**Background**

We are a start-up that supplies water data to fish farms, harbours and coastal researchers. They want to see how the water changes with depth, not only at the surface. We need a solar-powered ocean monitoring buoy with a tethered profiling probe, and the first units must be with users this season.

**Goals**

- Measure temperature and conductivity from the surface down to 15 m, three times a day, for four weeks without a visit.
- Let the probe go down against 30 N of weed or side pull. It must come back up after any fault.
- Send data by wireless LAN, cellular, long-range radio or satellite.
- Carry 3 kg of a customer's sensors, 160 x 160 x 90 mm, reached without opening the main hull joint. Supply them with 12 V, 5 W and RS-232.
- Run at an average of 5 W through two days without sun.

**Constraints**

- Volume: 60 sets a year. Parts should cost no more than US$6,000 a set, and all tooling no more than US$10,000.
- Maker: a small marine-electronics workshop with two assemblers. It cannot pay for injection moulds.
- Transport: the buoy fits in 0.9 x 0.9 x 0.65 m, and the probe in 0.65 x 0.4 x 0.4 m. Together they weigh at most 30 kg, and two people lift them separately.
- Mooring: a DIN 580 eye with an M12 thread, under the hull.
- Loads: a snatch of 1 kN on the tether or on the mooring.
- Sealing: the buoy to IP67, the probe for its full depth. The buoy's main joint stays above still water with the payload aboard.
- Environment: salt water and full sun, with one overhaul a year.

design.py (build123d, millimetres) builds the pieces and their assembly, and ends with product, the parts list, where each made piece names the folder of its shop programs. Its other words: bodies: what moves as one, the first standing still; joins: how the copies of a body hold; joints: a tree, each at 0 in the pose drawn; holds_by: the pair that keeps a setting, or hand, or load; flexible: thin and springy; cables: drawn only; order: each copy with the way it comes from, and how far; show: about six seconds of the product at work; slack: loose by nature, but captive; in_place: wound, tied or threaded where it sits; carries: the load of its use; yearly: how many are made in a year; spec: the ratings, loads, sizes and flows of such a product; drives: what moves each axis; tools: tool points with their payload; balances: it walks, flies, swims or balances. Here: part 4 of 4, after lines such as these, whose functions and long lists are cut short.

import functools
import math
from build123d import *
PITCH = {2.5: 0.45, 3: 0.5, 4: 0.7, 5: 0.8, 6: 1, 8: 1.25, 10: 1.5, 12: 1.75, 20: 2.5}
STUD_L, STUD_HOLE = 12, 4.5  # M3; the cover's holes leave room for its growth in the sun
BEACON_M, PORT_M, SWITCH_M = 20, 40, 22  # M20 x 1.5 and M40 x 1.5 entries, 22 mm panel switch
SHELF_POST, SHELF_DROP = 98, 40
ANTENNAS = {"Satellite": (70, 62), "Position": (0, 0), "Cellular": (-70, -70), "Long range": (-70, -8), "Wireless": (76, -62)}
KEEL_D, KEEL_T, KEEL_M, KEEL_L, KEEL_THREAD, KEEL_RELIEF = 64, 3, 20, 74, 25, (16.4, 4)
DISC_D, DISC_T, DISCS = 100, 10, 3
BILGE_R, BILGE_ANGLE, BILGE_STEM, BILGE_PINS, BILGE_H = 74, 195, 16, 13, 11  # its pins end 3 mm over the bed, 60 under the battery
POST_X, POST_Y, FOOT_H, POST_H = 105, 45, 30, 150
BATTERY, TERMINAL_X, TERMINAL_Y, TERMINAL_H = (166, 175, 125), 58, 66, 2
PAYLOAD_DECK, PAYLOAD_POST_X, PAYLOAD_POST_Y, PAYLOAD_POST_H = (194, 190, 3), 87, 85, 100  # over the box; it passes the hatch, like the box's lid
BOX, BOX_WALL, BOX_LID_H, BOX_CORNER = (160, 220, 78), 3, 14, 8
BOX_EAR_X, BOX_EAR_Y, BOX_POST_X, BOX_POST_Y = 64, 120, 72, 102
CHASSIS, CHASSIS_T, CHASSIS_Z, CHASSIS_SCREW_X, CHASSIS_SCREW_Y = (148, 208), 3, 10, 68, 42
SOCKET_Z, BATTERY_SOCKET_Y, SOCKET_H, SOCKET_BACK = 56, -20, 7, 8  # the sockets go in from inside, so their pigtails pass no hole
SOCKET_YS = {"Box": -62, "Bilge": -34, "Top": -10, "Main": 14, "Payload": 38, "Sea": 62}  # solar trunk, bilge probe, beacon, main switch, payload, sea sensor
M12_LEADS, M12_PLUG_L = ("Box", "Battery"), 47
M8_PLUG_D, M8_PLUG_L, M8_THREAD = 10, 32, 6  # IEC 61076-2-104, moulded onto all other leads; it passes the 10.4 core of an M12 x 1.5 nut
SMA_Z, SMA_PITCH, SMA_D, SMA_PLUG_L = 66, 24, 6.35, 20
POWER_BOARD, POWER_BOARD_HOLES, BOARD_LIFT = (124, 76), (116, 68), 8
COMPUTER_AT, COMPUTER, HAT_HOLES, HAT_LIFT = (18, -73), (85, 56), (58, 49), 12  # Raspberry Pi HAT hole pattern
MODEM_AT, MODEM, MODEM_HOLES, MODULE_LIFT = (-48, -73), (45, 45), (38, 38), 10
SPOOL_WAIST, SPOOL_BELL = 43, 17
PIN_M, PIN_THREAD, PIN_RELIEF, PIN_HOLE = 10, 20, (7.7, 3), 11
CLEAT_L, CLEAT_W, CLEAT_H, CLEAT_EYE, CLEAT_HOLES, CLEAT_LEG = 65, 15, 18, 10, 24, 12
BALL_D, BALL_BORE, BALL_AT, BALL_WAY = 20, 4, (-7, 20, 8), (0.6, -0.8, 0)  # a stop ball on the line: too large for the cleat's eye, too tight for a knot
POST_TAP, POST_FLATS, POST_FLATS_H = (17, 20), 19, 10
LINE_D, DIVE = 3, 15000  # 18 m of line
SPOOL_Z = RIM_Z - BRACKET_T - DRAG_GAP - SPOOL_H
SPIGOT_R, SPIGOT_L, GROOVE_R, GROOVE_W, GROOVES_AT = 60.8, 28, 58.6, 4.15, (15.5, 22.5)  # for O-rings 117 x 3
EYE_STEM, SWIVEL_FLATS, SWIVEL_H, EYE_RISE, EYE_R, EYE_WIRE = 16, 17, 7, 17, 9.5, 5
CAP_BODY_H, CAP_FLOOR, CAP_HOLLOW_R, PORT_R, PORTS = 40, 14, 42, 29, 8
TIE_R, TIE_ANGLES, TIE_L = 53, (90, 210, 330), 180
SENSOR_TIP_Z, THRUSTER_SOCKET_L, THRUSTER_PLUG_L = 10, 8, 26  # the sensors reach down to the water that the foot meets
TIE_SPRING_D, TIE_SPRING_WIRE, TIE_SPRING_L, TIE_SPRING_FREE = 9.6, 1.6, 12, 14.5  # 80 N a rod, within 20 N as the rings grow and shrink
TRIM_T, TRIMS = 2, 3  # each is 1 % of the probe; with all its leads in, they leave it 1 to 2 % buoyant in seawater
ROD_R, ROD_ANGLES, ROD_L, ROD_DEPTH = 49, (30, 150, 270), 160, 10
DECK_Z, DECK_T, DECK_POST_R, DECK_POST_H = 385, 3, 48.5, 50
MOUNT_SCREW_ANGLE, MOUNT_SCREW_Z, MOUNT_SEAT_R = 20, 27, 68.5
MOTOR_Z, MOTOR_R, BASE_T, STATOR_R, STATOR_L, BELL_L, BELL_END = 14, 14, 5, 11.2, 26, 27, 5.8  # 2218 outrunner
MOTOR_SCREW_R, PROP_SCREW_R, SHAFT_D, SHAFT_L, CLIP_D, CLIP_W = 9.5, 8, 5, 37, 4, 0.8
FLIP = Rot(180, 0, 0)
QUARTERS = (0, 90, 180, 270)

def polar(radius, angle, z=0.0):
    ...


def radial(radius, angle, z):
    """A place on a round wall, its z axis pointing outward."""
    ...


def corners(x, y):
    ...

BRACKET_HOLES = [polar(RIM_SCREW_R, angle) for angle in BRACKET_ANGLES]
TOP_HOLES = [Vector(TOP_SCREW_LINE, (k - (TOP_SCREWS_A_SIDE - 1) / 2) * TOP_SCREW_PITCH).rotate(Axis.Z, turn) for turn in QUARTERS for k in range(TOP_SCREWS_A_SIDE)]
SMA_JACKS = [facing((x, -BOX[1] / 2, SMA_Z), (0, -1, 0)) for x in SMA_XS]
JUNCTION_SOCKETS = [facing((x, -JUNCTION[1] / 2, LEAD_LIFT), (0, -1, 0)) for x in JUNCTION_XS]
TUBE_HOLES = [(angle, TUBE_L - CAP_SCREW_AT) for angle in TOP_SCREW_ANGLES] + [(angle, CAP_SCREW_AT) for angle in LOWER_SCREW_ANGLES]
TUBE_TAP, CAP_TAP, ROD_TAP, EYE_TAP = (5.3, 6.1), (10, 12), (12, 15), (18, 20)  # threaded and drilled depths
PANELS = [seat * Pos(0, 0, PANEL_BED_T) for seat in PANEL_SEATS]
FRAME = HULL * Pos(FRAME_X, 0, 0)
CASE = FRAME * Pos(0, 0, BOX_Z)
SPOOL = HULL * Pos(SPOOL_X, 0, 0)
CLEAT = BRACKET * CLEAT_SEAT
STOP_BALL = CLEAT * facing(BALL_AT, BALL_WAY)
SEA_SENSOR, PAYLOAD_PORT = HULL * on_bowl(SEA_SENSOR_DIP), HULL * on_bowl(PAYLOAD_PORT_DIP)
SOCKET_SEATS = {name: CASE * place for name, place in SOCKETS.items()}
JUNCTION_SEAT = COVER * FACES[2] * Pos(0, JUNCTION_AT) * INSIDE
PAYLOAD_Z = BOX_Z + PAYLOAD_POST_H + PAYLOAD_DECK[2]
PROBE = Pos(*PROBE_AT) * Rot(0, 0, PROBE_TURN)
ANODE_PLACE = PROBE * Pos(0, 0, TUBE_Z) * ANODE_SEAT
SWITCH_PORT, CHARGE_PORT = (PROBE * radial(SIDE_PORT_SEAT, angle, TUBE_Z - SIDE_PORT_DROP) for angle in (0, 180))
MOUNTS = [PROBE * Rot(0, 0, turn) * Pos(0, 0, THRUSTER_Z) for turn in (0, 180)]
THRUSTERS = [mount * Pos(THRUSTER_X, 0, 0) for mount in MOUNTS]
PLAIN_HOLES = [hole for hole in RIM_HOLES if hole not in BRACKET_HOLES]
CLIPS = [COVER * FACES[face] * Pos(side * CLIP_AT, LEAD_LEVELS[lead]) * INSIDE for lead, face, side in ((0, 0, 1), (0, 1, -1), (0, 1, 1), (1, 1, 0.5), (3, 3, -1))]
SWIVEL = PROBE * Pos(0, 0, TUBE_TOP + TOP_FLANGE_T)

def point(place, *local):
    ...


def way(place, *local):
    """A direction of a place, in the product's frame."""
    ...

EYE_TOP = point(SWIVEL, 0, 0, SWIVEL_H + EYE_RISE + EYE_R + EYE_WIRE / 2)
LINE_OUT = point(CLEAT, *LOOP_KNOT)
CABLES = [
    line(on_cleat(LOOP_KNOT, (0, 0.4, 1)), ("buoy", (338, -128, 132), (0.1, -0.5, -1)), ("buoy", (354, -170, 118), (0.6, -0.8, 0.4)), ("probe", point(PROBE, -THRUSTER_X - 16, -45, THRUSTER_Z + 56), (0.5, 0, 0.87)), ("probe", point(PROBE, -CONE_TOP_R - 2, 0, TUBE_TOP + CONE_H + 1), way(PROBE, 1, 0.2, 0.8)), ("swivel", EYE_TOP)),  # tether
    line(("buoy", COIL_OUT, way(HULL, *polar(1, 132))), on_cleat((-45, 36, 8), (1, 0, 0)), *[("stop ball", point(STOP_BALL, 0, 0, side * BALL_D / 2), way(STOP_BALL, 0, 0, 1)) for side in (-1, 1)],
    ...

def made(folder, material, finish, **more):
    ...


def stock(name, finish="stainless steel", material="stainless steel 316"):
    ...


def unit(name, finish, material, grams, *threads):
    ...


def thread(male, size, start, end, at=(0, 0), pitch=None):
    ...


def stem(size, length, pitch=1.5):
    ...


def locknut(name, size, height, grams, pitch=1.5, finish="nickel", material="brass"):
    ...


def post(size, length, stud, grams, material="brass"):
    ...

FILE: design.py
def box_socket(name, insert_name):
    length, (size, outside, depth, grams) = BOX_WALL + SOCKET_H, (12, 16, 9, 16) if name in M12_LEADS else (8, 12, M8_THREAD + 1, 9)
    return unit(f"circular connector M{size} {insert_name}, panel, rear mount, with seal and pigtail", "nickel", "brass", grams, stem(outside, length), thread(False, size, -length, depth - length, pitch=1))


def lead_plug(insert_name):
    return unit(f"circular cable plug M8 {insert_name}, straight, {M8_PLUG_D} across, moulded onto its lead", "black plastic", "PA6", 5, stem(8, M8_THREAD, 1))


def box_plug(name, insert_name):
    return unit(f"circular cable plug M12 {insert_name}, straight", "black plastic", "PA6", 22, stem(12, 8, 1)) if name in M12_LEADS else lead_plug(insert_name)


def header(name, grams, finish="white plastic"):
    return unit(f"{name}, plug in its header", finish, "PA6", grams)


def planned(size, places, depth):
    """The tapped holes of a made piece."""
    return [{"male": False, "d": size, "pitch": PITCH[size], "from": point(place, 0, 0, 0), "to": point(place, 0, 0, -depth)} for place in places]


def some(name, *numbers):
    return [f"{name}-{k}" for k in numbers]


def run(name, last, first=1):
    return some(name, *range(first, last + 1))


def put(copies, direction=(0, 0, 1), travel=60):
    return {"put": [copies] if isinstance(copies, str) else copies, "from": list(direction), "travel": travel}


def first(*copies):
    return {"put": list(copies)}


def out(place):
    return way(place, 0, 0, 1)


def into(place):
    return way(place, 0, 0, -1)


def group(name, *steps):
    return {"group": name, "steps": list(steps)}


def panel_steps(k, place):
    """The k-th panel, on its grommet and its bed; its plug goes ahead of it through both."""
    studs, washers, nuts = (run(f"Panel {name}", 4 * k, 4 * k - 3) for name in ("stud", "washer", "nut"))
    return (put(f"Panel grommet-{k}", out(place), 10), put(f"Panel bed-{k}", out(place), 10), put([f"Panel laminate-{k}", f"Panel cells-{k}", *studs], out(place), 30), put(washers, into(place), 15), put(nuts, into(place), 15))


def thruster_steps(k):
    """The k-th thruster, built in its duct, with its mount screwed on last."""
    n, side, back = k + 1, ("Right", "Left")[k], way(MOUNTS[k], -1, 0, 0)
    return group(
        f"thruster {n}",
        first(f"Duct-{n}"), put(run("Insert", 4 * n, 4 * k + 1), back, 10),
        group(f"motor {n}", first(f"Thruster stator-{n}"), put(f"Thruster bush-{2 * n - 1}", ABOVE, 10), put(f"Thruster bush-{2 * n}", BELOW, 10),
              group(f"rotor {n}", first(f"Thruster rotor-{n}"), put(f"Thruster shaft-{n}", BELOW, 45)), put(f"@rotor {n}", BELOW, 45), put(f"Thrust washer-{n}", ABOVE, 10), put(f"Shaft clip-{n}", back, 25)),
        put(f"@motor {n}", BELOW, 60), put(run("Motor screw", 2 * n, 2 * k + 1), ABOVE, 20), put(f"Nose cone-{n}", ABOVE, 20), put(run("Nose screw", 2 * n, 2 * k + 1), ABOVE, 40),
        put(f"{side} propeller-1", BELOW, 45), put(run("Propeller screw", 2 * n, 2 * k + 1), BELOW, 45), put(f"Duct guard-{n}", BELOW, 45),
        put(f"Thruster mount-{n}", back, 20), put(run("Thruster screw", 4 * n, 4 * k + 1), back, 25))


def turning(k):
    return [f"Thruster rotor-{k}", f"Thruster shaft-{k}", f"Shaft clip-{k}", ("Right propeller-1", "Left propeller-1")[k - 1], *run("Propeller screw", 2 * k, 2 * k - 1)]


ABOVE, BELOW = (0, 0, 1), (0, 0, -1)
YELLOW, CREAM = "#f2b616 plastic", "#f3e6c4 plastic"
PANEL = "frameless solar panel 18 V 12 W, 226 x 330 x 3, with four M3 studs and potted lead"
MOTOR = "flooded brushless outrunner motor 2218, 350 KV, 14.4 V 12 A, potted winding, bell and magnets encapsulated in epoxy for seawater"
ENCLOSURE = "flanged polycarbonate enclosure 220 x 160 x 92 with sealed lid, IP67"
BEACON = "marine beacon with clear dome, LED 12 V 1 W, M20 x 1.5, with seal, IP68"
SWIVEL_EYE = "swivel eye bolt M8 x 16, 200 kg, stainless A4, with acetal bush and thrust face"
ROTARY = "underwater rotary switch M10 with detent, 30 V 5 A"
PORT_FITTINGS = [*run("Thruster socket", 2), *run("Blank plug", 2), "Pressure sensor-1", "Temperature sensor-1", "Conductivity cell-1", "Altimeter-1"]
BOX_INSERTS = {"Box": "A-coded, 8 pins, 30 V 2 A", "Bilge": "A-coded, 6 pins, 30 V 1.5 A", "Top": "A-coded, 3 pins, 60 V 3 A", "Main": "B-coded, 5 pins, 30 V 3 A",
               "Payload": "A-coded, 4 pins, 30 V 3 A", "Sea": "D-coded, 4 pins, 30 V 3 A", "Battery": "T-coded, 4 pins, 63 V 12 A"}
BOX_SOCKET_COPIES, BOX_PLUG_COPIES = ([f"{name} {half}-1" for name in SOCKET_YS] for half in ("socket", "plug"))  # the battery's is on the other side
POWER_HEADERS = ["Solar plug-1", "Modem plug-1", "Signal plug-1", "Beacon plug-1", "Payload lead plug-1", "Sensor plug-1", "Bilge lead plug-1", "Supply plug-1", "Power plug-1"]
PROBE_HEADERS = ["Pack plug-1", *run("Probe power plug", 2), *run("Probe sensor plug", 2), "Charge plug-1", "Switch plug-1", *run("Probe serial plug", 2), "Probe signal plug-1"]  # the last one stands on top
ANTENNA_COPIES = [f"{name} antenna-1" for name in ANTENNAS]
PROBE_COUNTS = {
    "Probe tube": 1, "Top cap": 1, "Lower cap": 1, "Cap O-ring": 4, "Cap screw": 7, "Top cone": 1, "Cone screw": 2, "Swivel stud": 1, "Port locknut": 8, "Probe switch": 1, "Charge connector": 1, "Port O-ring": 13,
    "Frame rod": 3, "Rod nut": 6, "Battery cup": 2, "Probe battery": 1, "Probe deck": 1, "Deck grommet": 1, "Speed controller": 2, "Deck post": 3, "Probe board": 1, "Probe screw": 7,
    "Test plug": 1, "Relief valve": 1, "Thruster plug": 2, "Probe module post": 8, "Probe module nut": 4, "Probe computer": 1, "Probe module screw": 4, "Band": 1, "Upper ring": 1, "Lower ring": 1, "Foot ring": 1,
    "Trim weight": TRIMS, "Tie rod": 3, "Tie spring": 3, "Tie washer": 3, "Rod locknut": 9, "Thruster mount": 2, "Mount screw": 8, "Duct": 2, "Duct guard": 2, "Insert": 8, "Thruster screw": 8, "Thruster stator": 2, "Thruster bush": 4,
    "Thrust washer": 2, "Motor screw": 4, "Nose cone": 2, "Nose screw": 4, "Probe antenna": 1, "Probe radio": 1, "Anode": 1, "Anode screw": 2}
RPM = 3400  # 25 N from each propeller, some 20 N through its guards
SHOWN_DIVE = 450

product = {
    "name": "Solar monitoring buoy with tethered thruster probe",
    "yearly": 60,
    "pieces": {
        "Bowl": made("bowl", "ASA", YELLOW),
        "Cover": made("cover", "ASA", YELLOW),
        "Top plate": made("top_plate", "ASA", YELLOW),
        "Rim gasket": made("rim_gasket", "foam", "#e8e0c8 foam"),  # closed-cell EPDM, like top gasket and battery pad
        "Top gasket": made("top_gasket", "foam", "black foam"),
        "Keel gasket": made("keel_gasket", "rubber EPDM", "black rubber"),
        "Fitting gasket": made("fitting_gasket", "rubber EPDM", "black rubber"),
        "Connector gasket": made("connector_gasket", "rubber EPDM", "black rubber"),
        "Battery pad": made("battery_pad", "foam", "black foam"),
        "Panel bed": made("panel_bed", "foam", "dark grey foam"),  # closed-cell acrylic, adhesive on both faces
        "Hatch ring": made("hatch_ring", "ASA", YELLOW),
        "Antenna shelf": made("antenna_shelf", "aluminium 5052-H32", "aluminium"),
        "Keel bolt": made("keel_bolt", "stainless steel 316", "stainless steel", threads=[thread(True, KEEL_M, KEEL_L - KEEL_THREAD, KEEL_L)]),
        "Ballast disc": made("ballast_disc", "mild steel S235", "zinc steel"),
        "Ballast plate": made("ballast_plate", "mild steel S235", "zinc steel"),
        "Keel bed": made("keel_bed", "PA12", "white plastic"),
        "Reserve foam": made("reserve_foam", "foam", "light blue foam"),  # rigid and closed-cell
        "Battery cradle": made("battery_cradle", "aluminium 5052-H32", "aluminium"),
        "Battery strap": made("battery_strap", "aluminium 5052-H32", "aluminium"),
        "Equipment tray": made("equipment_tray", "aluminium 5052-H32", "aluminium"),
        "Payload deck": made("payload_deck", "aluminium 5052-H32", "aluminium"),
        "Chassis plate": made("chassis_plate", "aluminium 5052-H32", "aluminium"),
        "Power board": made("power_board", "FR4", "green plastic"),
        "Spool bracket": made("spool_bracket", "aluminium 5052-H32", "aluminium"),
        "Spool pin": made("spool_pin", "stainless steel 316", "stainless steel", threads=[thread(True, PIN_M, PIN_RELIEF[1], PIN_THREAD)]),
        "Spool post": made("spool_post", "stainless steel 316", "white paint", threads=[thread(False, PIN_M, 0, POST_TAP[0])]),
        "Spool": made("spool", "acetal (POM)", "white plastic"),
        "Probe tube": made("probe_tube", "aluminium 6061-T6", "aluminium"),
        "Top cap": made("top_cap", "acetal (POM)", "white plastic"),
        "Lower cap": made("lower_cap", "acetal (POM)", "white plastic", threads=planned(5, [Pos(polar(TIE_R, angle, -CAP_BODY_H)) * FLIP for angle in TIE_ANGLES] + [Pos(polar(ROD_R, angle, SPIGOT_L)) for angle in ROD_ANGLES], ROD_TAP[0])),
        "Top cone": made("top_cone", "HDPE", CREAM),
        "Band": made("band", "HDPE", "#5fe62e plastic"),
        "Upper ring": made("upper_ring", "HDPE", CREAM),
        "Lower ring": made("lower_ring", "HDPE", CREAM),
        "Foot ring": made("foot_ring", "HDPE", CREAM),
        "Trim weight": made("trim_weight", "stainless steel 316", "stainless steel"),
        "Battery cup": made("battery_cup", "PA12", "dark grey plastic"),
        "Probe deck": made("probe_deck", "aluminium 5052-H32", "aluminium"),
        "Probe board": made("probe_board", "FR4", "green plastic"),
        "Thruster mount": made("thruster_mount", "PA12", "#a01828 plastic"),
        "Duct": made("duct", "PA12", "black plastic"),
        "Duct guard": made("duct_guard", "PA12", "black plastic"),
        "Nose cone": made("nose_cone", "PA12", "black plastic"),
        "Right propeller": made("right_propeller", "PA12", "black plastic"),
        "Left propeller": made("left_propeller", "PA12", "black plastic"),
        "Thruster shaft": made("thruster_shaft", "stainless steel 316", "stainless steel"),
        "Panel laminate": unit(PANEL, "#d8d8dc plastic", "FR4", 330),
        "Panel cells": unit(PANEL, "#1c1e26 plastic", "silicon", 40),
        "Panel stud": unit(PANEL, "stainless steel", "stainless steel 316", 0.8, stem(3, STUD_L, 0.5)),
        "Panel washer": unit("bonded seal M3, 3.2 x 9 x 1, stainless with nitrile lip", "stainless steel", "stainless steel 316", 0.3),
        "Panel nut": stock("ISO10511 M3"),
        "Panel grommet": unit("rubber grommet 15 x 12 x 3.5", "black rubber", "rubber EPDM", 0.9),
        "Panel plug": lead_plug("A-coded, 3 pins, 60 V 3 A"),
        "Cleat": unit("open-base horn cleat 65, holes 24 for M5, 3 kN, stainless A4", "stainless steel", "stainless steel 316", 50),
        "Stop ball": unit(f"rope stopper ball {BALL_D}, bore {BALL_BORE}, UV-stabilised nylon", "white plastic", "PA6", 4.5),
        "Cleat screw": stock("ISO10642 M5x25"),
        "Handle": unit("bridge handle 120 x 34 with studded grip, holes 102 for M6", "black plastic", "PA6-GF30", 40),
        "Harness junction": unit("potted passive distributor, four M8 sockets into one trunk, 30 V 2 A a core", "black plastic", "PA6", 70,
                                 *[{"male": False, "d": 8, "pitch": 1, "from": point(place, 0, 0, 0), "to": point(place, 0, 0, -M8_THREAD - 1)} for place in JUNCTION_SOCKETS]),
        "Cable clip": unit("self-adhesive stand-off cable clip 4 x 18, nylon", "white plastic", "PA6", 0.7),
        "Vent": unit("self-adhesive vent 19 mm, membrane on a polyester backing, IP68", "white plastic", "PET", 0.1),
        "Beacon": unit(BEACON, "black plastic", "PC", 18, stem(BEACON_M, 14)),
        "Beacon dome": unit(BEACON, "clear", "PC", 7),
        "Port plug": unit("blanking plug M40 x 1.5 with seal, IP68", "#3a2420 plastic", "PA6", 11, stem(PORT_M, 13)),
        "Main switch": unit("latching push switch 22 mm with seal, 30 V 3 A, IP67", "stainless steel", "stainless steel 316", 32, stem(SWITCH_M, 14, 1)),
        "Satellite antenna": unit("screw-mount satellite antenna 1.6 GHz", "white plastic", "ASA", 45, stem(12, 10)),
        "Position antenna": unit("screw-mount GNSS antenna", "black plastic", "ASA", 45, stem(12, 10)),
        "Cellular antenna": unit("screw-mount LTE antenna", "black plastic", "ASA", 35, stem(12, 10)),
        "Long range antenna": unit("screw-mount LoRa antenna 915 MHz", "black plastic", "ASA", 35, stem(12, 10)),
        "Wireless antenna": unit("screw-mount WLAN antenna 2.4 GHz", "black plastic", "ASA", 35, stem(12, 10)),
        "Grommet": unit("rubber grommet 15 x 12 x 1.5", "black rubber", "rubber", 0.7),
        "Deck grommet": unit("rubber grommet 24 x 21 x 3", "black rubber", "rubber", 1.4),
        "Sea sensor": unit("through-hull conductivity and temperature sensor M12 x 1.5, four ring electrodes, serial data, 3.3 V", "black plastic", "acetal (POM)", 15, stem(12, 24)),
        "Bilge probe": unit("water probe M12 x 1.5 with two stainless pins, 3.3 V", "black plastic", "acetal (POM)", 7, stem(12, BILGE_STEM)),
        "Payload connector": unit("wet-mate bulkhead connector M16 x 1.5, 4 pins, with dummy plug", "black rubber", "stainless steel 316", 60, stem(16, 24)),
        "Battery": unit("lithium iron phosphate battery 12.8 V 30 Ah with protection board and thermistor", "dark grey plastic", "ABS", 3400, *[thread(False, 5, BATTERY[2] + TERMINAL_H, BATTERY[2] - 8, (TERMINAL_X, side * TERMINAL_Y)) for side in (1, -1)]),
        "Fuse holder": unit("surface-mount blade fuse holder with cover and 7.5 A fuse", "red plastic", "PA6", 14),
        "Ring terminal": unit("insulated ring terminal M5, 2.5 mm2", "blue plastic", "copper", 2),
        "Electronics box": unit(ENCLOSURE, "light grey plastic", "PC", 405, *[thread(False, 4, CHASSIS_Z, CHASSIS_Z - 8, at) for at in corners(CHASSIS_SCREW_X, CHASSIS_SCREW_Y)], *[thread(False, 4, BOX[2], BOX[2] - 12, at) for at in corners(BOX_POST_X, BOX_POST_Y)]),
        "Box lid": unit("lid with seal for enclosure 220 x 160, IP67", "clear", "PC", 155),
        "Computer": unit("single-board computer 85 x 56 with WLAN and storage, 5 V 4 W", "green plastic", "FR4", 46),
        "Radio board": unit("radio HAT with LTE, GNSS and LoRa modems, 5 V 3 W", "blue plastic", "FR4", 30),
        "Satellite modem": unit("satellite short-burst modem 45 x 45, 5 V 2.5 W", "blue plastic", "FR4", 36),
        "Solar charger": unit("potted MPPT charge controller for 12.8 V lithium, 5 A", "black plastic", "aluminium 6061-T6", 130),
        "Solar plug": header("JST XH, 8 pins, 3 A", 1.5),
        "Modem plug": header("JST XH, 5 pins, 3 A", 1),
        "Signal plug": header("JST XH, 4 pins, 3 A", 0.8),
        "Beacon plug": header("JST VH, 4 pins, 7 A", 2.5),
        "Payload lead plug": header("Micro-Fit, 2 x 2 pins, 5 A", 1.8, "black plastic"),
        "Sensor plug": header("JST PH, 4 pins, 2 A", 0.4),
        "Bilge lead plug": header("JST PH, 2 pins, 2 A", 0.2),
        "Supply plug": header("Mini-Fit Jr, 2 pins, 9 A", 2.2),
        "Power plug": header("Mini-Fit Jr, 2 x 2 pins, 9 A a pin", 4),
        **{f"{name} socket": box_socket(name, kind) for name, kind in BOX_INSERTS.items()},
        **{f"{name} plug": box_plug(name, kind) for name, kind in BOX_INSERTS.items()},
        "Coax jack": unit("SMA bulkhead jack with seal", "gold", "brass", 4, stem(SMA_D, 15, 0.706)),
        "Coax nut": locknut("SMA panel nut 1/4-36", SMA_D, 2, 0.4, 0.706, "gold"),
        "Coax plug": unit("SMA cable plug", "gold", "brass", 4, thread(False, SMA_D, 0, 6, pitch=0.706)),
        "Desiccant pack": unit("self-adhesive silica gel pack 15 g", "white plastic", "PET", 17),
        "Locknut M12": locknut("hex lock nut M12 x 1.5", 12, 4, 4),
        "Locknut M16": locknut("hex lock nut M16 x 1.5", 16, 4, 4),
        "Beacon nut": locknut("hex lock nut M20 x 1.5, nylon", BEACON_M, 6, 2, 1.5, "black plastic", "PA6"),
        "Port nut": locknut("hex lock nut M40 x 1.5, nylon", PORT_M, 5, 4, 1.5, "black plastic", "PA6"),
        "Switch nut": locknut("hex lock nut M22 x 1", SWITCH_M, 3, 5, 1),
        "Rim nut": stock("ISO7040 M6"),
        "Rim washer": stock("ISO7089 M6"),
        "Rim screw": unit("flanged button screw ISO 7380-2 M6 x 20, A4", "stainless steel", "stainless steel 316", 6, stem(6, 20, 1)),
        "Bracket screw": unit("flanged button screw ISO 7380-2 M6 x 30, A4", "stainless steel", "stainless steel 316", 8, stem(6, 30, 1)),
        "Handle screw": stock("ISO4762 M6x25"),
        "Gasket limiter": unit("spacer ring 6.4 x 12 x 2.5, stainless A4", "stainless steel", "stainless steel 316", 1.6),
        "Top screw": stock("ISO10642 M4x16"),  # locked by a nylon patch instead, which does the ASA no harm
        "Hatch insert": stock("INSERT M4x6"),
        "Screw M4x12": stock("ISO7380 M4x12"),
        "Screw M4x8": stock("ISO7380 M4x8"),
        "Screw M5x10": stock("ISO7380 M5x10"),
        "Screw M3x6": stock("ISO7380 M3x6"),
        "Sealing washer": unit("bonded seal M4, 4.6 x 9 x 1, stainless with nitrile lip", "stainless steel", "stainless steel 316", 0.3),
        "Keel nut": stock("ISO7040 M20"),
        "Bed insert": stock("INSERT M5x10", "brass", "brass"),
        "Bed screw": stock("ISO7380 M5x16"),
        "Tray screw": stock("ISO7380 M6x12"),
        "Terminal screw": stock("ISO7380 M5x8"),
        "Lid screw": stock("ISO4762 M4x16"),
        "Module screw": stock("ISO4762 M2.5x6"),
        "Clinch nut": stock("CLINCH M5"),
        "Shelf post": post(4, SHELF_DROP, 0, 12),
        "Frame foot": post(6, FOOT_H, 8, 21),
        "Frame post": post(6, POST_H, 10, 35, "aluminium"),
        "Payload post": post(6, PAYLOAD_POST_H, 0, 22, "aluminium"),
        "Board post": post(3, BOARD_LIFT, 6, 1.8),
        "Module post": post(2.5, MODULE_LIFT, 6, 1.9),
        "Radio post": post(2.5, HAT_LIFT, 6, 2.2),
        "Drag washer": {**unit("bowed spring washer 17 x 27 x 0.4, 1.7 high when free, 20 N at 0.9", "stainless steel", "stainless spring steel 301", 1.1), "flexible": True},
        "Line coil": unit("braided polyethylene line 3 mm, 18 m, 7 kN", "white plastic", "HDPE", 90),
        "Swivel stud": unit(SWIVEL_EYE, "stainless steel", "stainless steel 316", 22, stem(8, EYE_STEM, 1.25)),
        "Swivel eye": unit(SWIVEL_EYE, "stainless steel", "stainless steel 316", 19),
        "Swivel bush": unit(SWIVEL_EYE, "black plastic", "acetal (POM)", 0.4),
        "Cap O-ring": stock("ORING 117x3", "black rubber", "rubber NBR"),
        "Port O-ring": stock("ORING 11x1.5", "black rubber", "rubber NBR"),
        "Cap screw": stock("ISO7380 M4x12", "black oxide steel"),
        "Cone screw": stock("ISO7380 M4x16"),
        "Port locknut": stock("ISO4035 M10"),
        "Thruster socket": unit("underwater bulkhead socket M10, 3 pins, 20 A, with three single cores and bullet plugs", "red anodised", "aluminium 6061-T6", 11, stem(10, 20), thread(True, 12, 7, 7 + THRUSTER_SOCKET_L, pitch=1)),
        "Thruster plug": unit("underwater cable plug, 3 pins, 20 A, for 4.5 mm cable, field-fitted", "black plastic", "acetal (POM)", 8, thread(False, 12, 0, THRUSTER_SOCKET_L + 1, pitch=1)),
        "Blank plug": unit("blank penetrator M10", "black anodised", "aluminium 6061-T6", 8, stem(10, 20)),
        "Pressure sensor": unit("bulkhead pressure sensor M10, 30 bar, 3.3 V", "red anodised", "aluminium 6061-T6", 12, stem(10, 20)),

        "Temperature sensor": unit("bulkhead temperature sensor M10 with long stem, 3.3 V", "red anodised", "aluminium 6061-T6", 24, stem(10, 20)),
        "Conductivity cell": unit("bulkhead flow-through conductivity cell M10 with long stem, 5 V", "black plastic", "acetal (POM)", 36, stem(10, 20)),
        "Altimeter": unit("bulkhead echo sounder M10, 5 V 0.5 W", "black plastic", "acetal (POM)", 36, stem(10, 20)),
        "Charge connector": unit("underwater bulkhead connector M10, 4 pins, 5 A, with its sealing cap", "red anodised", "aluminium 6061-T6", 13, stem(10, 20)),
        "Test plug": unit("vacuum test port M10 with its plug", "red anodised", "aluminium 6061-T6", 11, stem(10, 20)),
        "Relief valve": unit("underwater pressure relief valve M10, opens at 0.5 bar", "black anodised", "aluminium 6061-T6", 12, stem(10, 20)),
        "Probe antenna": unit("underwater bulkhead stub antenna M10, 915 MHz, 10 bar, with U.FL lead", "white plastic", "acetal (POM)", 12, stem(10, 20)),
        "Probe switch": unit(ROTARY, "white plastic", "aluminium 6061-T6", 10, stem(10, 20)),
        "Switch knob": unit(ROTARY, "white plastic", "acetal (POM)", 8),
        "Frame rod": stock(f"ROD M5x{ROD_L}"),
        "Tie rod": stock(f"ROD M5x{TIE_L}"),
        "Tie spring": unit(f"compression spring {TIE_SPRING_WIRE} x {TIE_SPRING_D} x {TIE_SPRING_FREE} free, 5.5 coils, ground, 32 N/mm, stainless A4", "stainless steel", "stainless steel 316", 2),
        "Tie washer": stock("ISO7089 M5"),
        "Rod nut": stock("ISO4032 M5"),
        "Rod locknut": stock("ISO7040 M5"),
        "Probe battery": unit("lithium-ion pack 14.4 V 6 Ah 25 A with protection board and thermistor", "blue plastic", "PVC", 430),
        "Speed controller": unit("reversible brushless speed controller 30 A, 7 to 26 V, with bullet sockets", "blue anodised", "aluminium 6061-T6", 16),
        "Probe computer": unit("single-board computer 65 x 30, 1 GHz, with WLAN and card slot, 5 V 2 W", "green plastic", "FR4", 11),
        "Probe radio": unit("LoRa radio board 65 x 30, 915 MHz, with U.FL jack and stacking header, 5 V 0.6 W", "blue plastic", "FR4", 11),
        "Probe signal plug": header("JST XH, 4 pins, 3 A", 0.8),
        "Probe sensor plug": header("PicoBlade, 4 pins, 1 A", 0.15),
        "Probe serial plug": header("JST ZH, 4 pins, 1 A", 0.2),
        "Charge plug": header("JST EH, 2 pins, 3 A", 0.3),
        "Switch plug": header("JST ZH, 2 pins, 1 A", 0.1),
        "Pack plug": header("XT60, 2 pins, 30 A", 7, "yellow plastic"),
        "Probe power plug": header("Mini-Fit Jr, 2 x 3 pins, 9 A a pin", 5.5),
        "Deck post": post(3, DECK_POST_H, 6, 11),
        "Probe module post": post(2.5, MODULE_LIFT, 6, 1.9),
        "Probe module screw": stock("ISO4762 M2.5x6"),
        "Probe module nut": stock("ISO4032 M2.5"),
        "Probe screw": stock("ISO7380 M3x6"),
        "Mount screw": unit("flanged button screw ISO 7380-2 M3 x 8, A4", "stainless steel", "stainless steel 316", 0.7, stem(3, 8, 0.5)),
        "Anode": unit("zinc anode 36 x 14 x 9 on a strap, holes 48 for M3, MIL-A-18001", "zinc", "zinc", 34),
        "Anode screw": stock("ISO7380 M3x6"),  # without paste: it carries the anode's current
        "Insert": stock("INSERT M3x5", "stainless steel"),
        "Thruster screw": stock("ISO4762 M3x10"),
        "Motor screw": stock("ISO4762 M3x8"),
        "Nose screw": stock("ISO4762 M3x16"),
        "Propeller screw": stock("ISO4762 M3x10"),
        "Thruster stator": unit(MOTOR, "dark grey plastic", "copper on silicon steel", 52, *[thread(False, 3, 0, -BASE_T, tuple(polar(MOTOR_SCREW_R, turn + 45))[:2]) for turn in QUARTERS]),
        "Thruster rotor": unit(MOTOR, "black paint", "stainless steel 430", 38, *[thread(False, 3, 0, BELL_END, (side * PROP_SCREW_R, 0)) for side in (1, -1)]),
        "Thruster bush": unit("flanged plain bush 5 x 7 x 5, flange 11, plastic, for running in water", "light grey plastic", "acetal (POM)", 0.22),
        "Thrust washer": unit("shim ring 5 x 10 x 0.5, stainless A4, DIN 988", "stainless steel", "stainless steel 316", 0.23),
        "Shaft clip": stock("DIN6799 4"),
    },
    "bodies": {
        "buoy": ["Bowl-1"],
        "spool": ["Spool-1", "Line coil-1"],
        "probe": [copy for name, count in PROBE_COUNTS.items() for copy in run(name, count)] + PORT_FITTINGS + PROBE_HEADERS,
        "right rotor": turning(1),
        "left rotor": turning(2),
        "switch knob": ["Switch knob-1"],
        "swivel": ["Swivel eye-1", "Swivel bush-1"],
        "stop ball": ["Stop ball-1"],
    },
    "joins": [
        ["Hatch ring-1", "Cover-1", "glue"],  # solvent cement over the whole face, which seals round each screw; the screws locate and clamp it while it sets
        ["Harness junction-1", "Cover-1", "glue"],  # marine polyurethane, like the blocks and the bed in the bowl
        *[[f"Panel bed-{k}", copy, "glue"] for k in range(1, 5) for copy in ("Cover-1", f"Panel laminate-{k}")],
        *[[copy, "Cover-1", "snap"] for copy in run("Panel grommet", 4)],
        *[[copy, f"Panel laminate-{k}", "glue"] for k in range(1, 5) for copy in (f"Panel cells-{k}", *run("Panel stud", 4 * k, 4 * k - 3))],  # laminated by their maker
        *[[copy, "Bowl-1", "glue"] for copy in (*run("Reserve foam", 4), "Keel bed-1")],
        *[[copy, "Cover-1", "glue"] for copy in (*run("Cable clip", len(CLIPS)), "Desiccant pack-2", "Vent-1")],  # self-adhesive, like the next two
        *[[copy, "Battery strap-1", "glue"] for copy in run("Battery pad", 2)],
        ["Desiccant pack-1", "Box lid-1", "glue"],
        *[[copy, "Battery cradle-1", "press"] for copy in run("Clinch nut", 2)],
        *[[copy, "Equipment tray-1", "press"] for copy in run("Clinch nut", 6, 3)],
        *[[copy, "Power board-1", "solder"] for copy in POWER_HEADERS],  # here and in the probe the header is soldered and the plug latches into it
        *[[copy, "Probe board-1", "solder"] for copy in PROBE_HEADERS],
        *[[copy, "Antenna shelf-1", "snap"] for copy in run("Grommet", 2)],
        ["Deck grommet-1", "Probe deck-1", "snap"],
        ["Line coil-1", "Spool-1", "linked"],  # its end is spliced round the barrel
        *[[f"Insert-{k + 1}", f"Duct-{k // 4 + 1}", "press"] for k in range(8)],  # knurled and melted in
        *[[copy, "Keel bed-1", "press"] for copy in run("Bed insert", 4)],  # likewise
        *[[copy, "Hatch ring-1", "press"] for copy in run("Hatch insert", len(TOP_HOLES))],  # likewise
        *[[f"Duct guard-{k}", f"Duct-{k}", "snap"] for k in (1, 2)],
        *[[f"Thruster bush-{k + 1}", f"Thruster stator-{k // 2 + 1}", "press"] for k in range(4)],  # also shut in, between rotor and thrust washer
        *[[f"Thruster shaft-{k}", f"Thruster rotor-{k}", "press"] for k in (1, 2)],  # on a knurl
        *[[f"Shaft clip-{k}", f"Thruster shaft-{k}", "snap"] for k in (1, 2)],
    ],
    "joints": [
        # The spool only stores the line: a hand pays out what the site needs, ties a loop there and drops it over the cleat, and winds the line back by the finger holes
        {"name": "spool", "type": "hinge", "on": "buoy", "moves": "spool", "at": point(SPOOL, 0, 0, SPOOL_Z), "axis": ABOVE, "holds_by": ["Drag washer-1", "Spool-1"]},
        # Thrust and buoyancy move the probe, which swims free within the belayed length and does not hang on it
        {"name": "dive", "type": "cord", "on": "buoy", "moves": "probe", "at": LINE_OUT, "axis": BELOW, "range": [0, DIVE], "holds_by": "load"},
        {"name": "right thruster", "type": "hinge", "on": "probe", "moves": "right rotor", "at": point(THRUSTERS[0], 0, 0, 0), "axis": ABOVE},
        {"name": "left thruster", "type": "hinge", "on": "probe", "moves": "left rotor", "at": point(THRUSTERS[1], 0, 0, 0), "axis": ABOVE},
        {"name": "switch", "type": "hinge", "on": "probe", "moves": "switch knob", "at": point(SWITCH_PORT, 0, 0, 13), "axis": out(SWITCH_PORT), "range": [0, 90], "holds_by": ["Probe switch-1", "Switch knob-1"]},
        {"name": "swivel", "type": "hinge", "on": "probe", "moves": "swivel", "at": point(SWIVEL, 0, 0, SWIVEL_H), "axis": ABOVE, "slack": True},  # lets the line's twist out
        {"name": "stop ball", "type": "hinge", "on": "buoy", "moves": "stop ball", "at": point(STOP_BALL, 0, 0, 0), "axis": out(STOP_BALL), "slack": True},  # a bead on the line
    ],
    # Direct drives: 350 KV gives 0.027 N m an ampere
    "drives": [{"joint": f"{side} thruster", "by": [f"Thruster stator-{k}", f"Thruster rotor-{k}"], "rated": 0.24, "peak": 0.32, "speed": 6 * RPM, "brake": False} for k, side in ((1, "right"), (2, "left"))],
    "tools": [{"on": "Payload deck-1", "at": point(FRAME, 0, 0, PAYLOAD_Z), "payload_kg": 3}],
    "balances": True,  # the buoy floats and the probe swims
    "cables": CABLES,
    "order": [
        first("Bowl-1"), put("Keel gasket-1", BELOW, 20), put("Keel bolt-1", BELOW, 70),
        *[put(copy, ABOVE, 220) for copy in run("Ballast disc", DISCS)],
        group("ballast", first("Keel bed-1"), put(run("Bed insert", 4), ABOVE, 15),
              group("plate", first("Ballast plate-1"), put("Bilge probe-1", ABOVE, 35), put("Locknut M12-7", BELOW, 25)), put("@plate", ABOVE, 30), put(run("Bed screw", 4), ABOVE, 25)),
        put("@ballast", ABOVE, 220), put("Keel nut-1", ABOVE, 220),
        # The M8 plugs of sea sensor and payload connector go ahead of them through gasket, hull and nut
        put("Fitting gasket-1", out(SEA_SENSOR), 10), put("Sea sensor-1", out(SEA_SENSOR), 40), put("Locknut M12-6", into(SEA_SENSOR), 250),
        put("Connector gasket-1", out(PAYLOAD_PORT), 10), put("Payload connector-1", out(PAYLOAD_PORT), 40), put("Locknut M16-3", into(PAYLOAD_PORT), 250),
        put(run("Reserve foam", 4), ABOVE, 120), put(run("Frame foot", 4), ABOVE, 200),
        group("cradle", first("Battery cradle-1"), put(run("Clinch nut", 2), BELOW, 10)), put("@cradle", ABOVE, 160), put(run("Frame post", 4), ABOVE, 170), put("Battery-1", ABOVE, 170),
        group("strap", first("Battery strap-1"), put(run("Battery pad", 2), BELOW, 135)), put("@strap", ABOVE, 170), put(run("Screw M5x10", 2), ABOVE, 170),
        put(run("Ring terminal", 2), ABOVE, 40), put(run("Terminal screw", 2), ABOVE, 40),
        group("tray",
              first("Equipment tray-1"), put(run("Clinch nut", 6, 3), BELOW, 10), put("Fuse holder-1", ABOVE, 10), put(run("Screw M3x6", 8, 7), ABOVE, 35),
              put(run("Payload post", 4), ABOVE, 10), put(run("Tray screw", 8, 5), BELOW, 20)),
        put("@tray", ABOVE, 20), put(run("Tray screw", 4), ABOVE, 110),
        group("box",
              first("Electronics box-1"),
              group("chassis", first("Chassis plate-1"), put([*run("Board post", 4), *run("Module post", 8)], ABOVE, 20),
                    group("power board", first("Power board-1"), put(POWER_HEADERS, ABOVE, 10)),
                    put("@power board", ABOVE, 30), put(["Solar charger-1", "Computer-1", "Satellite modem-1"], ABOVE, 40), put(run("Screw M3x6", 6), ABOVE, 40),
                    put(run("Radio post", 4), ABOVE, 40), put("Radio board-1", ABOVE, 20), put(run("Module screw", 8), ABOVE, 40)),
              put("@chassis", ABOVE, 90), put(run("Screw M4x8", 8, 5), ABOVE, 90),
              {"put": BOX_SOCKET_COPIES, "path": [way(CASE, 14, 0, 0), (0, 0, 50)]}, put(["Locknut M16-1", *run("Locknut M12", 12, 8)], out(SOCKET_SEATS["Box"]), 20),
              {"put": ["Battery socket-1"], "path": [way(CASE, -14, 0, 0), (0, 0, 50)]}, put("Locknut M16-2", out(SOCKET_SEATS["Battery"]), 20),
              {"put": run("Coax jack", 5), "path": [way(CASE, 0, 20, 0), (0, 0, 30)]}, put(run("Coax nut", 5), out(CASE * SMA_JACKS[0]), 30),
              group("lid", first("Box lid-1"), put("Desiccant pack-1", BELOW, 20)), put("@lid", ABOVE, 20), put(run("Lid screw", 4), ABOVE, 30)),
        put("@box", ABOVE, 110), put(run("Screw M5x10", 6, 3), ABOVE, 110), put("Payload deck-1", ABOVE, 10), put(run("Tray screw", 12, 9), ABOVE, 20),
        put("Rim gasket-1", ABOVE, 135), put(run("Gasket limiter", 32), ABOVE, 20),
        group("cover",
              first("Cover-1"), group("hatch ring", first("Hatch ring-1"), put(run("Hatch insert", len(TOP_HOLES)), ABOVE, 10)), put("@hatch ring", BELOW, 320),
              *[step for k, place in enumerate(PANELS, 1) for step in panel_steps(k, place)],
              put(["Harness junction-1", "Desiccant pack-2", "Vent-1", *run("Cable clip", len(CLIPS))], BELOW, 250), {"put": run("Panel plug", 4), "path": [way(JUNCTION_SEAT * JUNCTION_SOCKETS[0], 0, 0, 10), way(JUNCTION_SEAT, 0, 0, 30), (0, 0, -250)]},
              # The M8 plugs of beacon and main switch go ahead of them through plate and nut, and then through the shelf's grommets
              group("top",
                    first("Top plate-1"), put(["Beacon-1", "Beacon dome-1"], ABOVE, 30), put(["Port plug-1", "Main switch-1"], ABOVE, 30), put(["Beacon nut-1", "Port nut-1", "Switch nut-1"], BELOW, 30),
                    put(run("Shelf post", 4), BELOW, 30), put(run("Sealing washer", 4), ABOVE, 30), put(run("Screw M4x12", 4), ABOVE, 40),
                    group("shelf", first("Antenna shelf-1"), put([*ANTENNA_COPIES, *run("Grommet", 2)], ABOVE, 20), put(run("Locknut M12", 5), BELOW, 20)),
                    put("@shelf", BELOW, 30), put(run("Screw M4x8", 4), BELOW, 20)),
              put("Top gasket-1", ABOVE, 10), put(run("Gasket limiter", 32 + len(TOP_HOLES), 33), ABOVE, 10), put("@top", ABOVE, 70), put(run("Top screw", 24), ABOVE, 50)),
        # The cover stands by on its long leads while all plugs are made in the open, the battery's last
        put(BOX_PLUG_COPIES, out(SOCKET_SEATS["Box"]), 30), put(run("Coax plug", 5), out(CASE * SMA_JACKS[0]), 30), put("Battery plug-1", out(SOCKET_SEATS["Battery"]), 30),
        put("@cover", ABOVE, 150), put(run("Handle", 4), ABOVE, 20), put([*run("Rim screw", len(PLAIN_HOLES)), *run("Bracket screw", len(BRACKET_HOLES)), *run("Handle screw", 8)], ABOVE, 60),
        group("bracket", first("Spool bracket-1"), put("Cleat-1", BELOW, 10), put(run("Cleat screw", 2), BELOW, 30)),
        put("@bracket", BELOW, 25), put(run("Rim washer", 32), BELOW, 25), put(run("Rim nut", 32), BELOW, 25),
        group("spool", first("Spool-1"), {"put": ["Line coil-1"], "in_place": "wound"}, put("Spool pin-1", BELOW, 80), put("Drag washer-1", ABOVE, 30)),
        put("@spool", BELOW, 30), put("Spool post-1", ABOVE, 30), put("Stop ball-1", into(STOP_BALL), 30),  # the line's end goes through ball and eye
        group("probe",
              first("Probe tube-1"),
              # Each fitting's plug goes ahead of it through port and nut, and later through the windows of cups and deck
              group("frame",
                    first("Lower cap-1"), put(run("Cap O-ring", 2), ABOVE, 30), put(run("Port O-ring", 8), BELOW, 10), put(PORT_FITTINGS, BELOW, 30), put(run("Port locknut", 8), ABOVE, 70), put(run("Tie rod", 3), BELOW, 20),
                    put("Port O-ring-9", out(SWITCH_PORT), 15), put(["Probe switch-1", "Switch knob-1"], out(SWITCH_PORT), 30), put("Port O-ring-10", out(CHARGE_PORT), 15), put("Charge connector-1", out(CHARGE_PORT), 30),
                    put(run("Frame rod", 3), ABOVE, 20), put(run("Rod nut", 3), ABOVE, 160), put("Battery cup-1", ABOVE, 160), put("Probe battery-1", ABOVE, 160), put("Battery cup-2", ABOVE, 100),
                    put(run("Rod locknut", 3), ABOVE, 80), put(run("Rod nut", 6, 4), ABOVE, 30),
                    group("deck", first("Probe deck-1"), put("Deck grommet-1", ABOVE, 10), put(run("Speed controller", 2), BELOW, 10), put(run("Probe screw", 4), BELOW, 20), put(run("Deck post", 3), ABOVE, 20)),
                    put("@deck", ABOVE, 30), put(run("Rod locknut", 6, 4), ABOVE, 60),
                    group("probe board", first("Probe board-1"), put(PROBE_HEADERS[:-1], BELOW, 10), put(PROBE_HEADERS[-1], ABOVE, 10),
                          put(run("Probe module post", 4), ABOVE, 20), put(run("Probe module nut", 4), BELOW, 30), put("Probe computer-1", ABOVE, 10),
                          put(run("Probe module post", 8, 5), ABOVE, 20), put("Probe radio-1", ABOVE, 10), put(run("Probe module screw", 4), ABOVE, 20)),
                    put("@probe board", ABOVE, 30), put(run("Probe screw", 7, 5), ABOVE, 30)),
              put("@frame", BELOW, 250),
              thruster_steps(0), put("@thruster 1", way(MOUNTS[0], 1, 0, 0), 30), thruster_steps(1), put("@thruster 2", way(MOUNTS[1], 1, 0, 0), 30),
              *[put(some("Mount screw", 4 * k + j, 4 * k + 5 - j), out(mount * radial(1, angle, 0)), 20) for k, mount in enumerate(MOUNTS) for j, angle in ((1, MOUNT_SCREW_ANGLE), (2, -MOUNT_SCREW_ANGLE))],
              put("Anode-1", out(ANODE_PLACE), 10), put(run("Anode screw", 2), out(ANODE_PLACE), 20),
              group("top cap", first("Top cap-1"), put(run("Cap O-ring", 4, 3), BELOW, 30), put(run("Port O-ring", 13, 11), ABOVE, 10), put(["Relief valve-1", "Test plug-1"], ABOVE, 30), put("Probe antenna-1", ABOVE, 30)), put("@top cap", ABOVE, 40),
              *[put(f"Cap screw-{k}", out(PROBE * radial(1, angle, 0)), 20) for k, (angle, _) in enumerate(TUBE_HOLES, 1)],
              # The stud is screwed home and eased back until its flats line up with the cone's slot, by 0.2 mm at most
              put(["Swivel stud-1", "Swivel bush-1", "Swivel eye-1"], ABOVE, 30), put("Top cone-1", ABOVE, 50), put(run("Cone screw", 2), ABOVE, 60),
              put("Band-1", BELOW, 220), put(run("Thruster plug", 2), BELOW, 15), *[put(copy, BELOW, 170) for copy in ("Upper ring-1", "Lower ring-1", "Foot ring-1", *run("Trim weight", TRIMS))],
              put(run("Tie spring", 3), BELOW, 35), put(run("Tie washer", 3), BELOW, 30), put(run("Rod locknut", 9, 7), BELOW, 30)),
        put("@probe", ABOVE, 50),
    ],
    "show": [
        {"move": {"spool": 360}, "seconds": 1},  # a hand pays out line, and belays it
        {"move": {"switch": 90}, "seconds": 0.4},
        {"move": {"right thruster": -2160, "left thruster": 2160, "dive": SHOWN_DIVE}, "seconds": 2.2, "steady": True},  # it drives itself down into the line's slack
        {"move": {"right thruster": 0, "left thruster": 0, "dive": 0}, "seconds": 2.2, "steady": True},  # it rises on reversed thrust
        {"light": True, "seconds": 0.8},  # the beacon shows while the buoy sends the profile
    ],
    "carries": [{"on": ["Payload deck-1"], "newtons": 30}],  # 3 kg of the customer's sensors
    "spec": {
        "grams": 24000,
        "volts": 12.8,  # the buoy's; the probe has 14.4
        "ip": 67,  # the buoy's; the probe is sealed for its whole dive
        "mates": [["Keel bolt-1", "M12"]],
        "loads": [
            {"on": "Cleat-1", "newtons": 1000, "way": BELOW, "at": point(CLEAT, 0, 0, CLEAT_EYE)},  # a snatch, on both ends of the tether
            {"on": "Swivel eye-1", "newtons": 1000, "way": ABOVE, "at": EYE_TOP},
            {"on": "Spool-1", "newtons": 110, "way": BELOW, "at": point(SPOOL, SPOOL_WAIST, 0, SPOOL_Z + SPOOL_BELL)},  # the probe's weight in air with its thrust, should the line foul the spool
        ],
    },
}
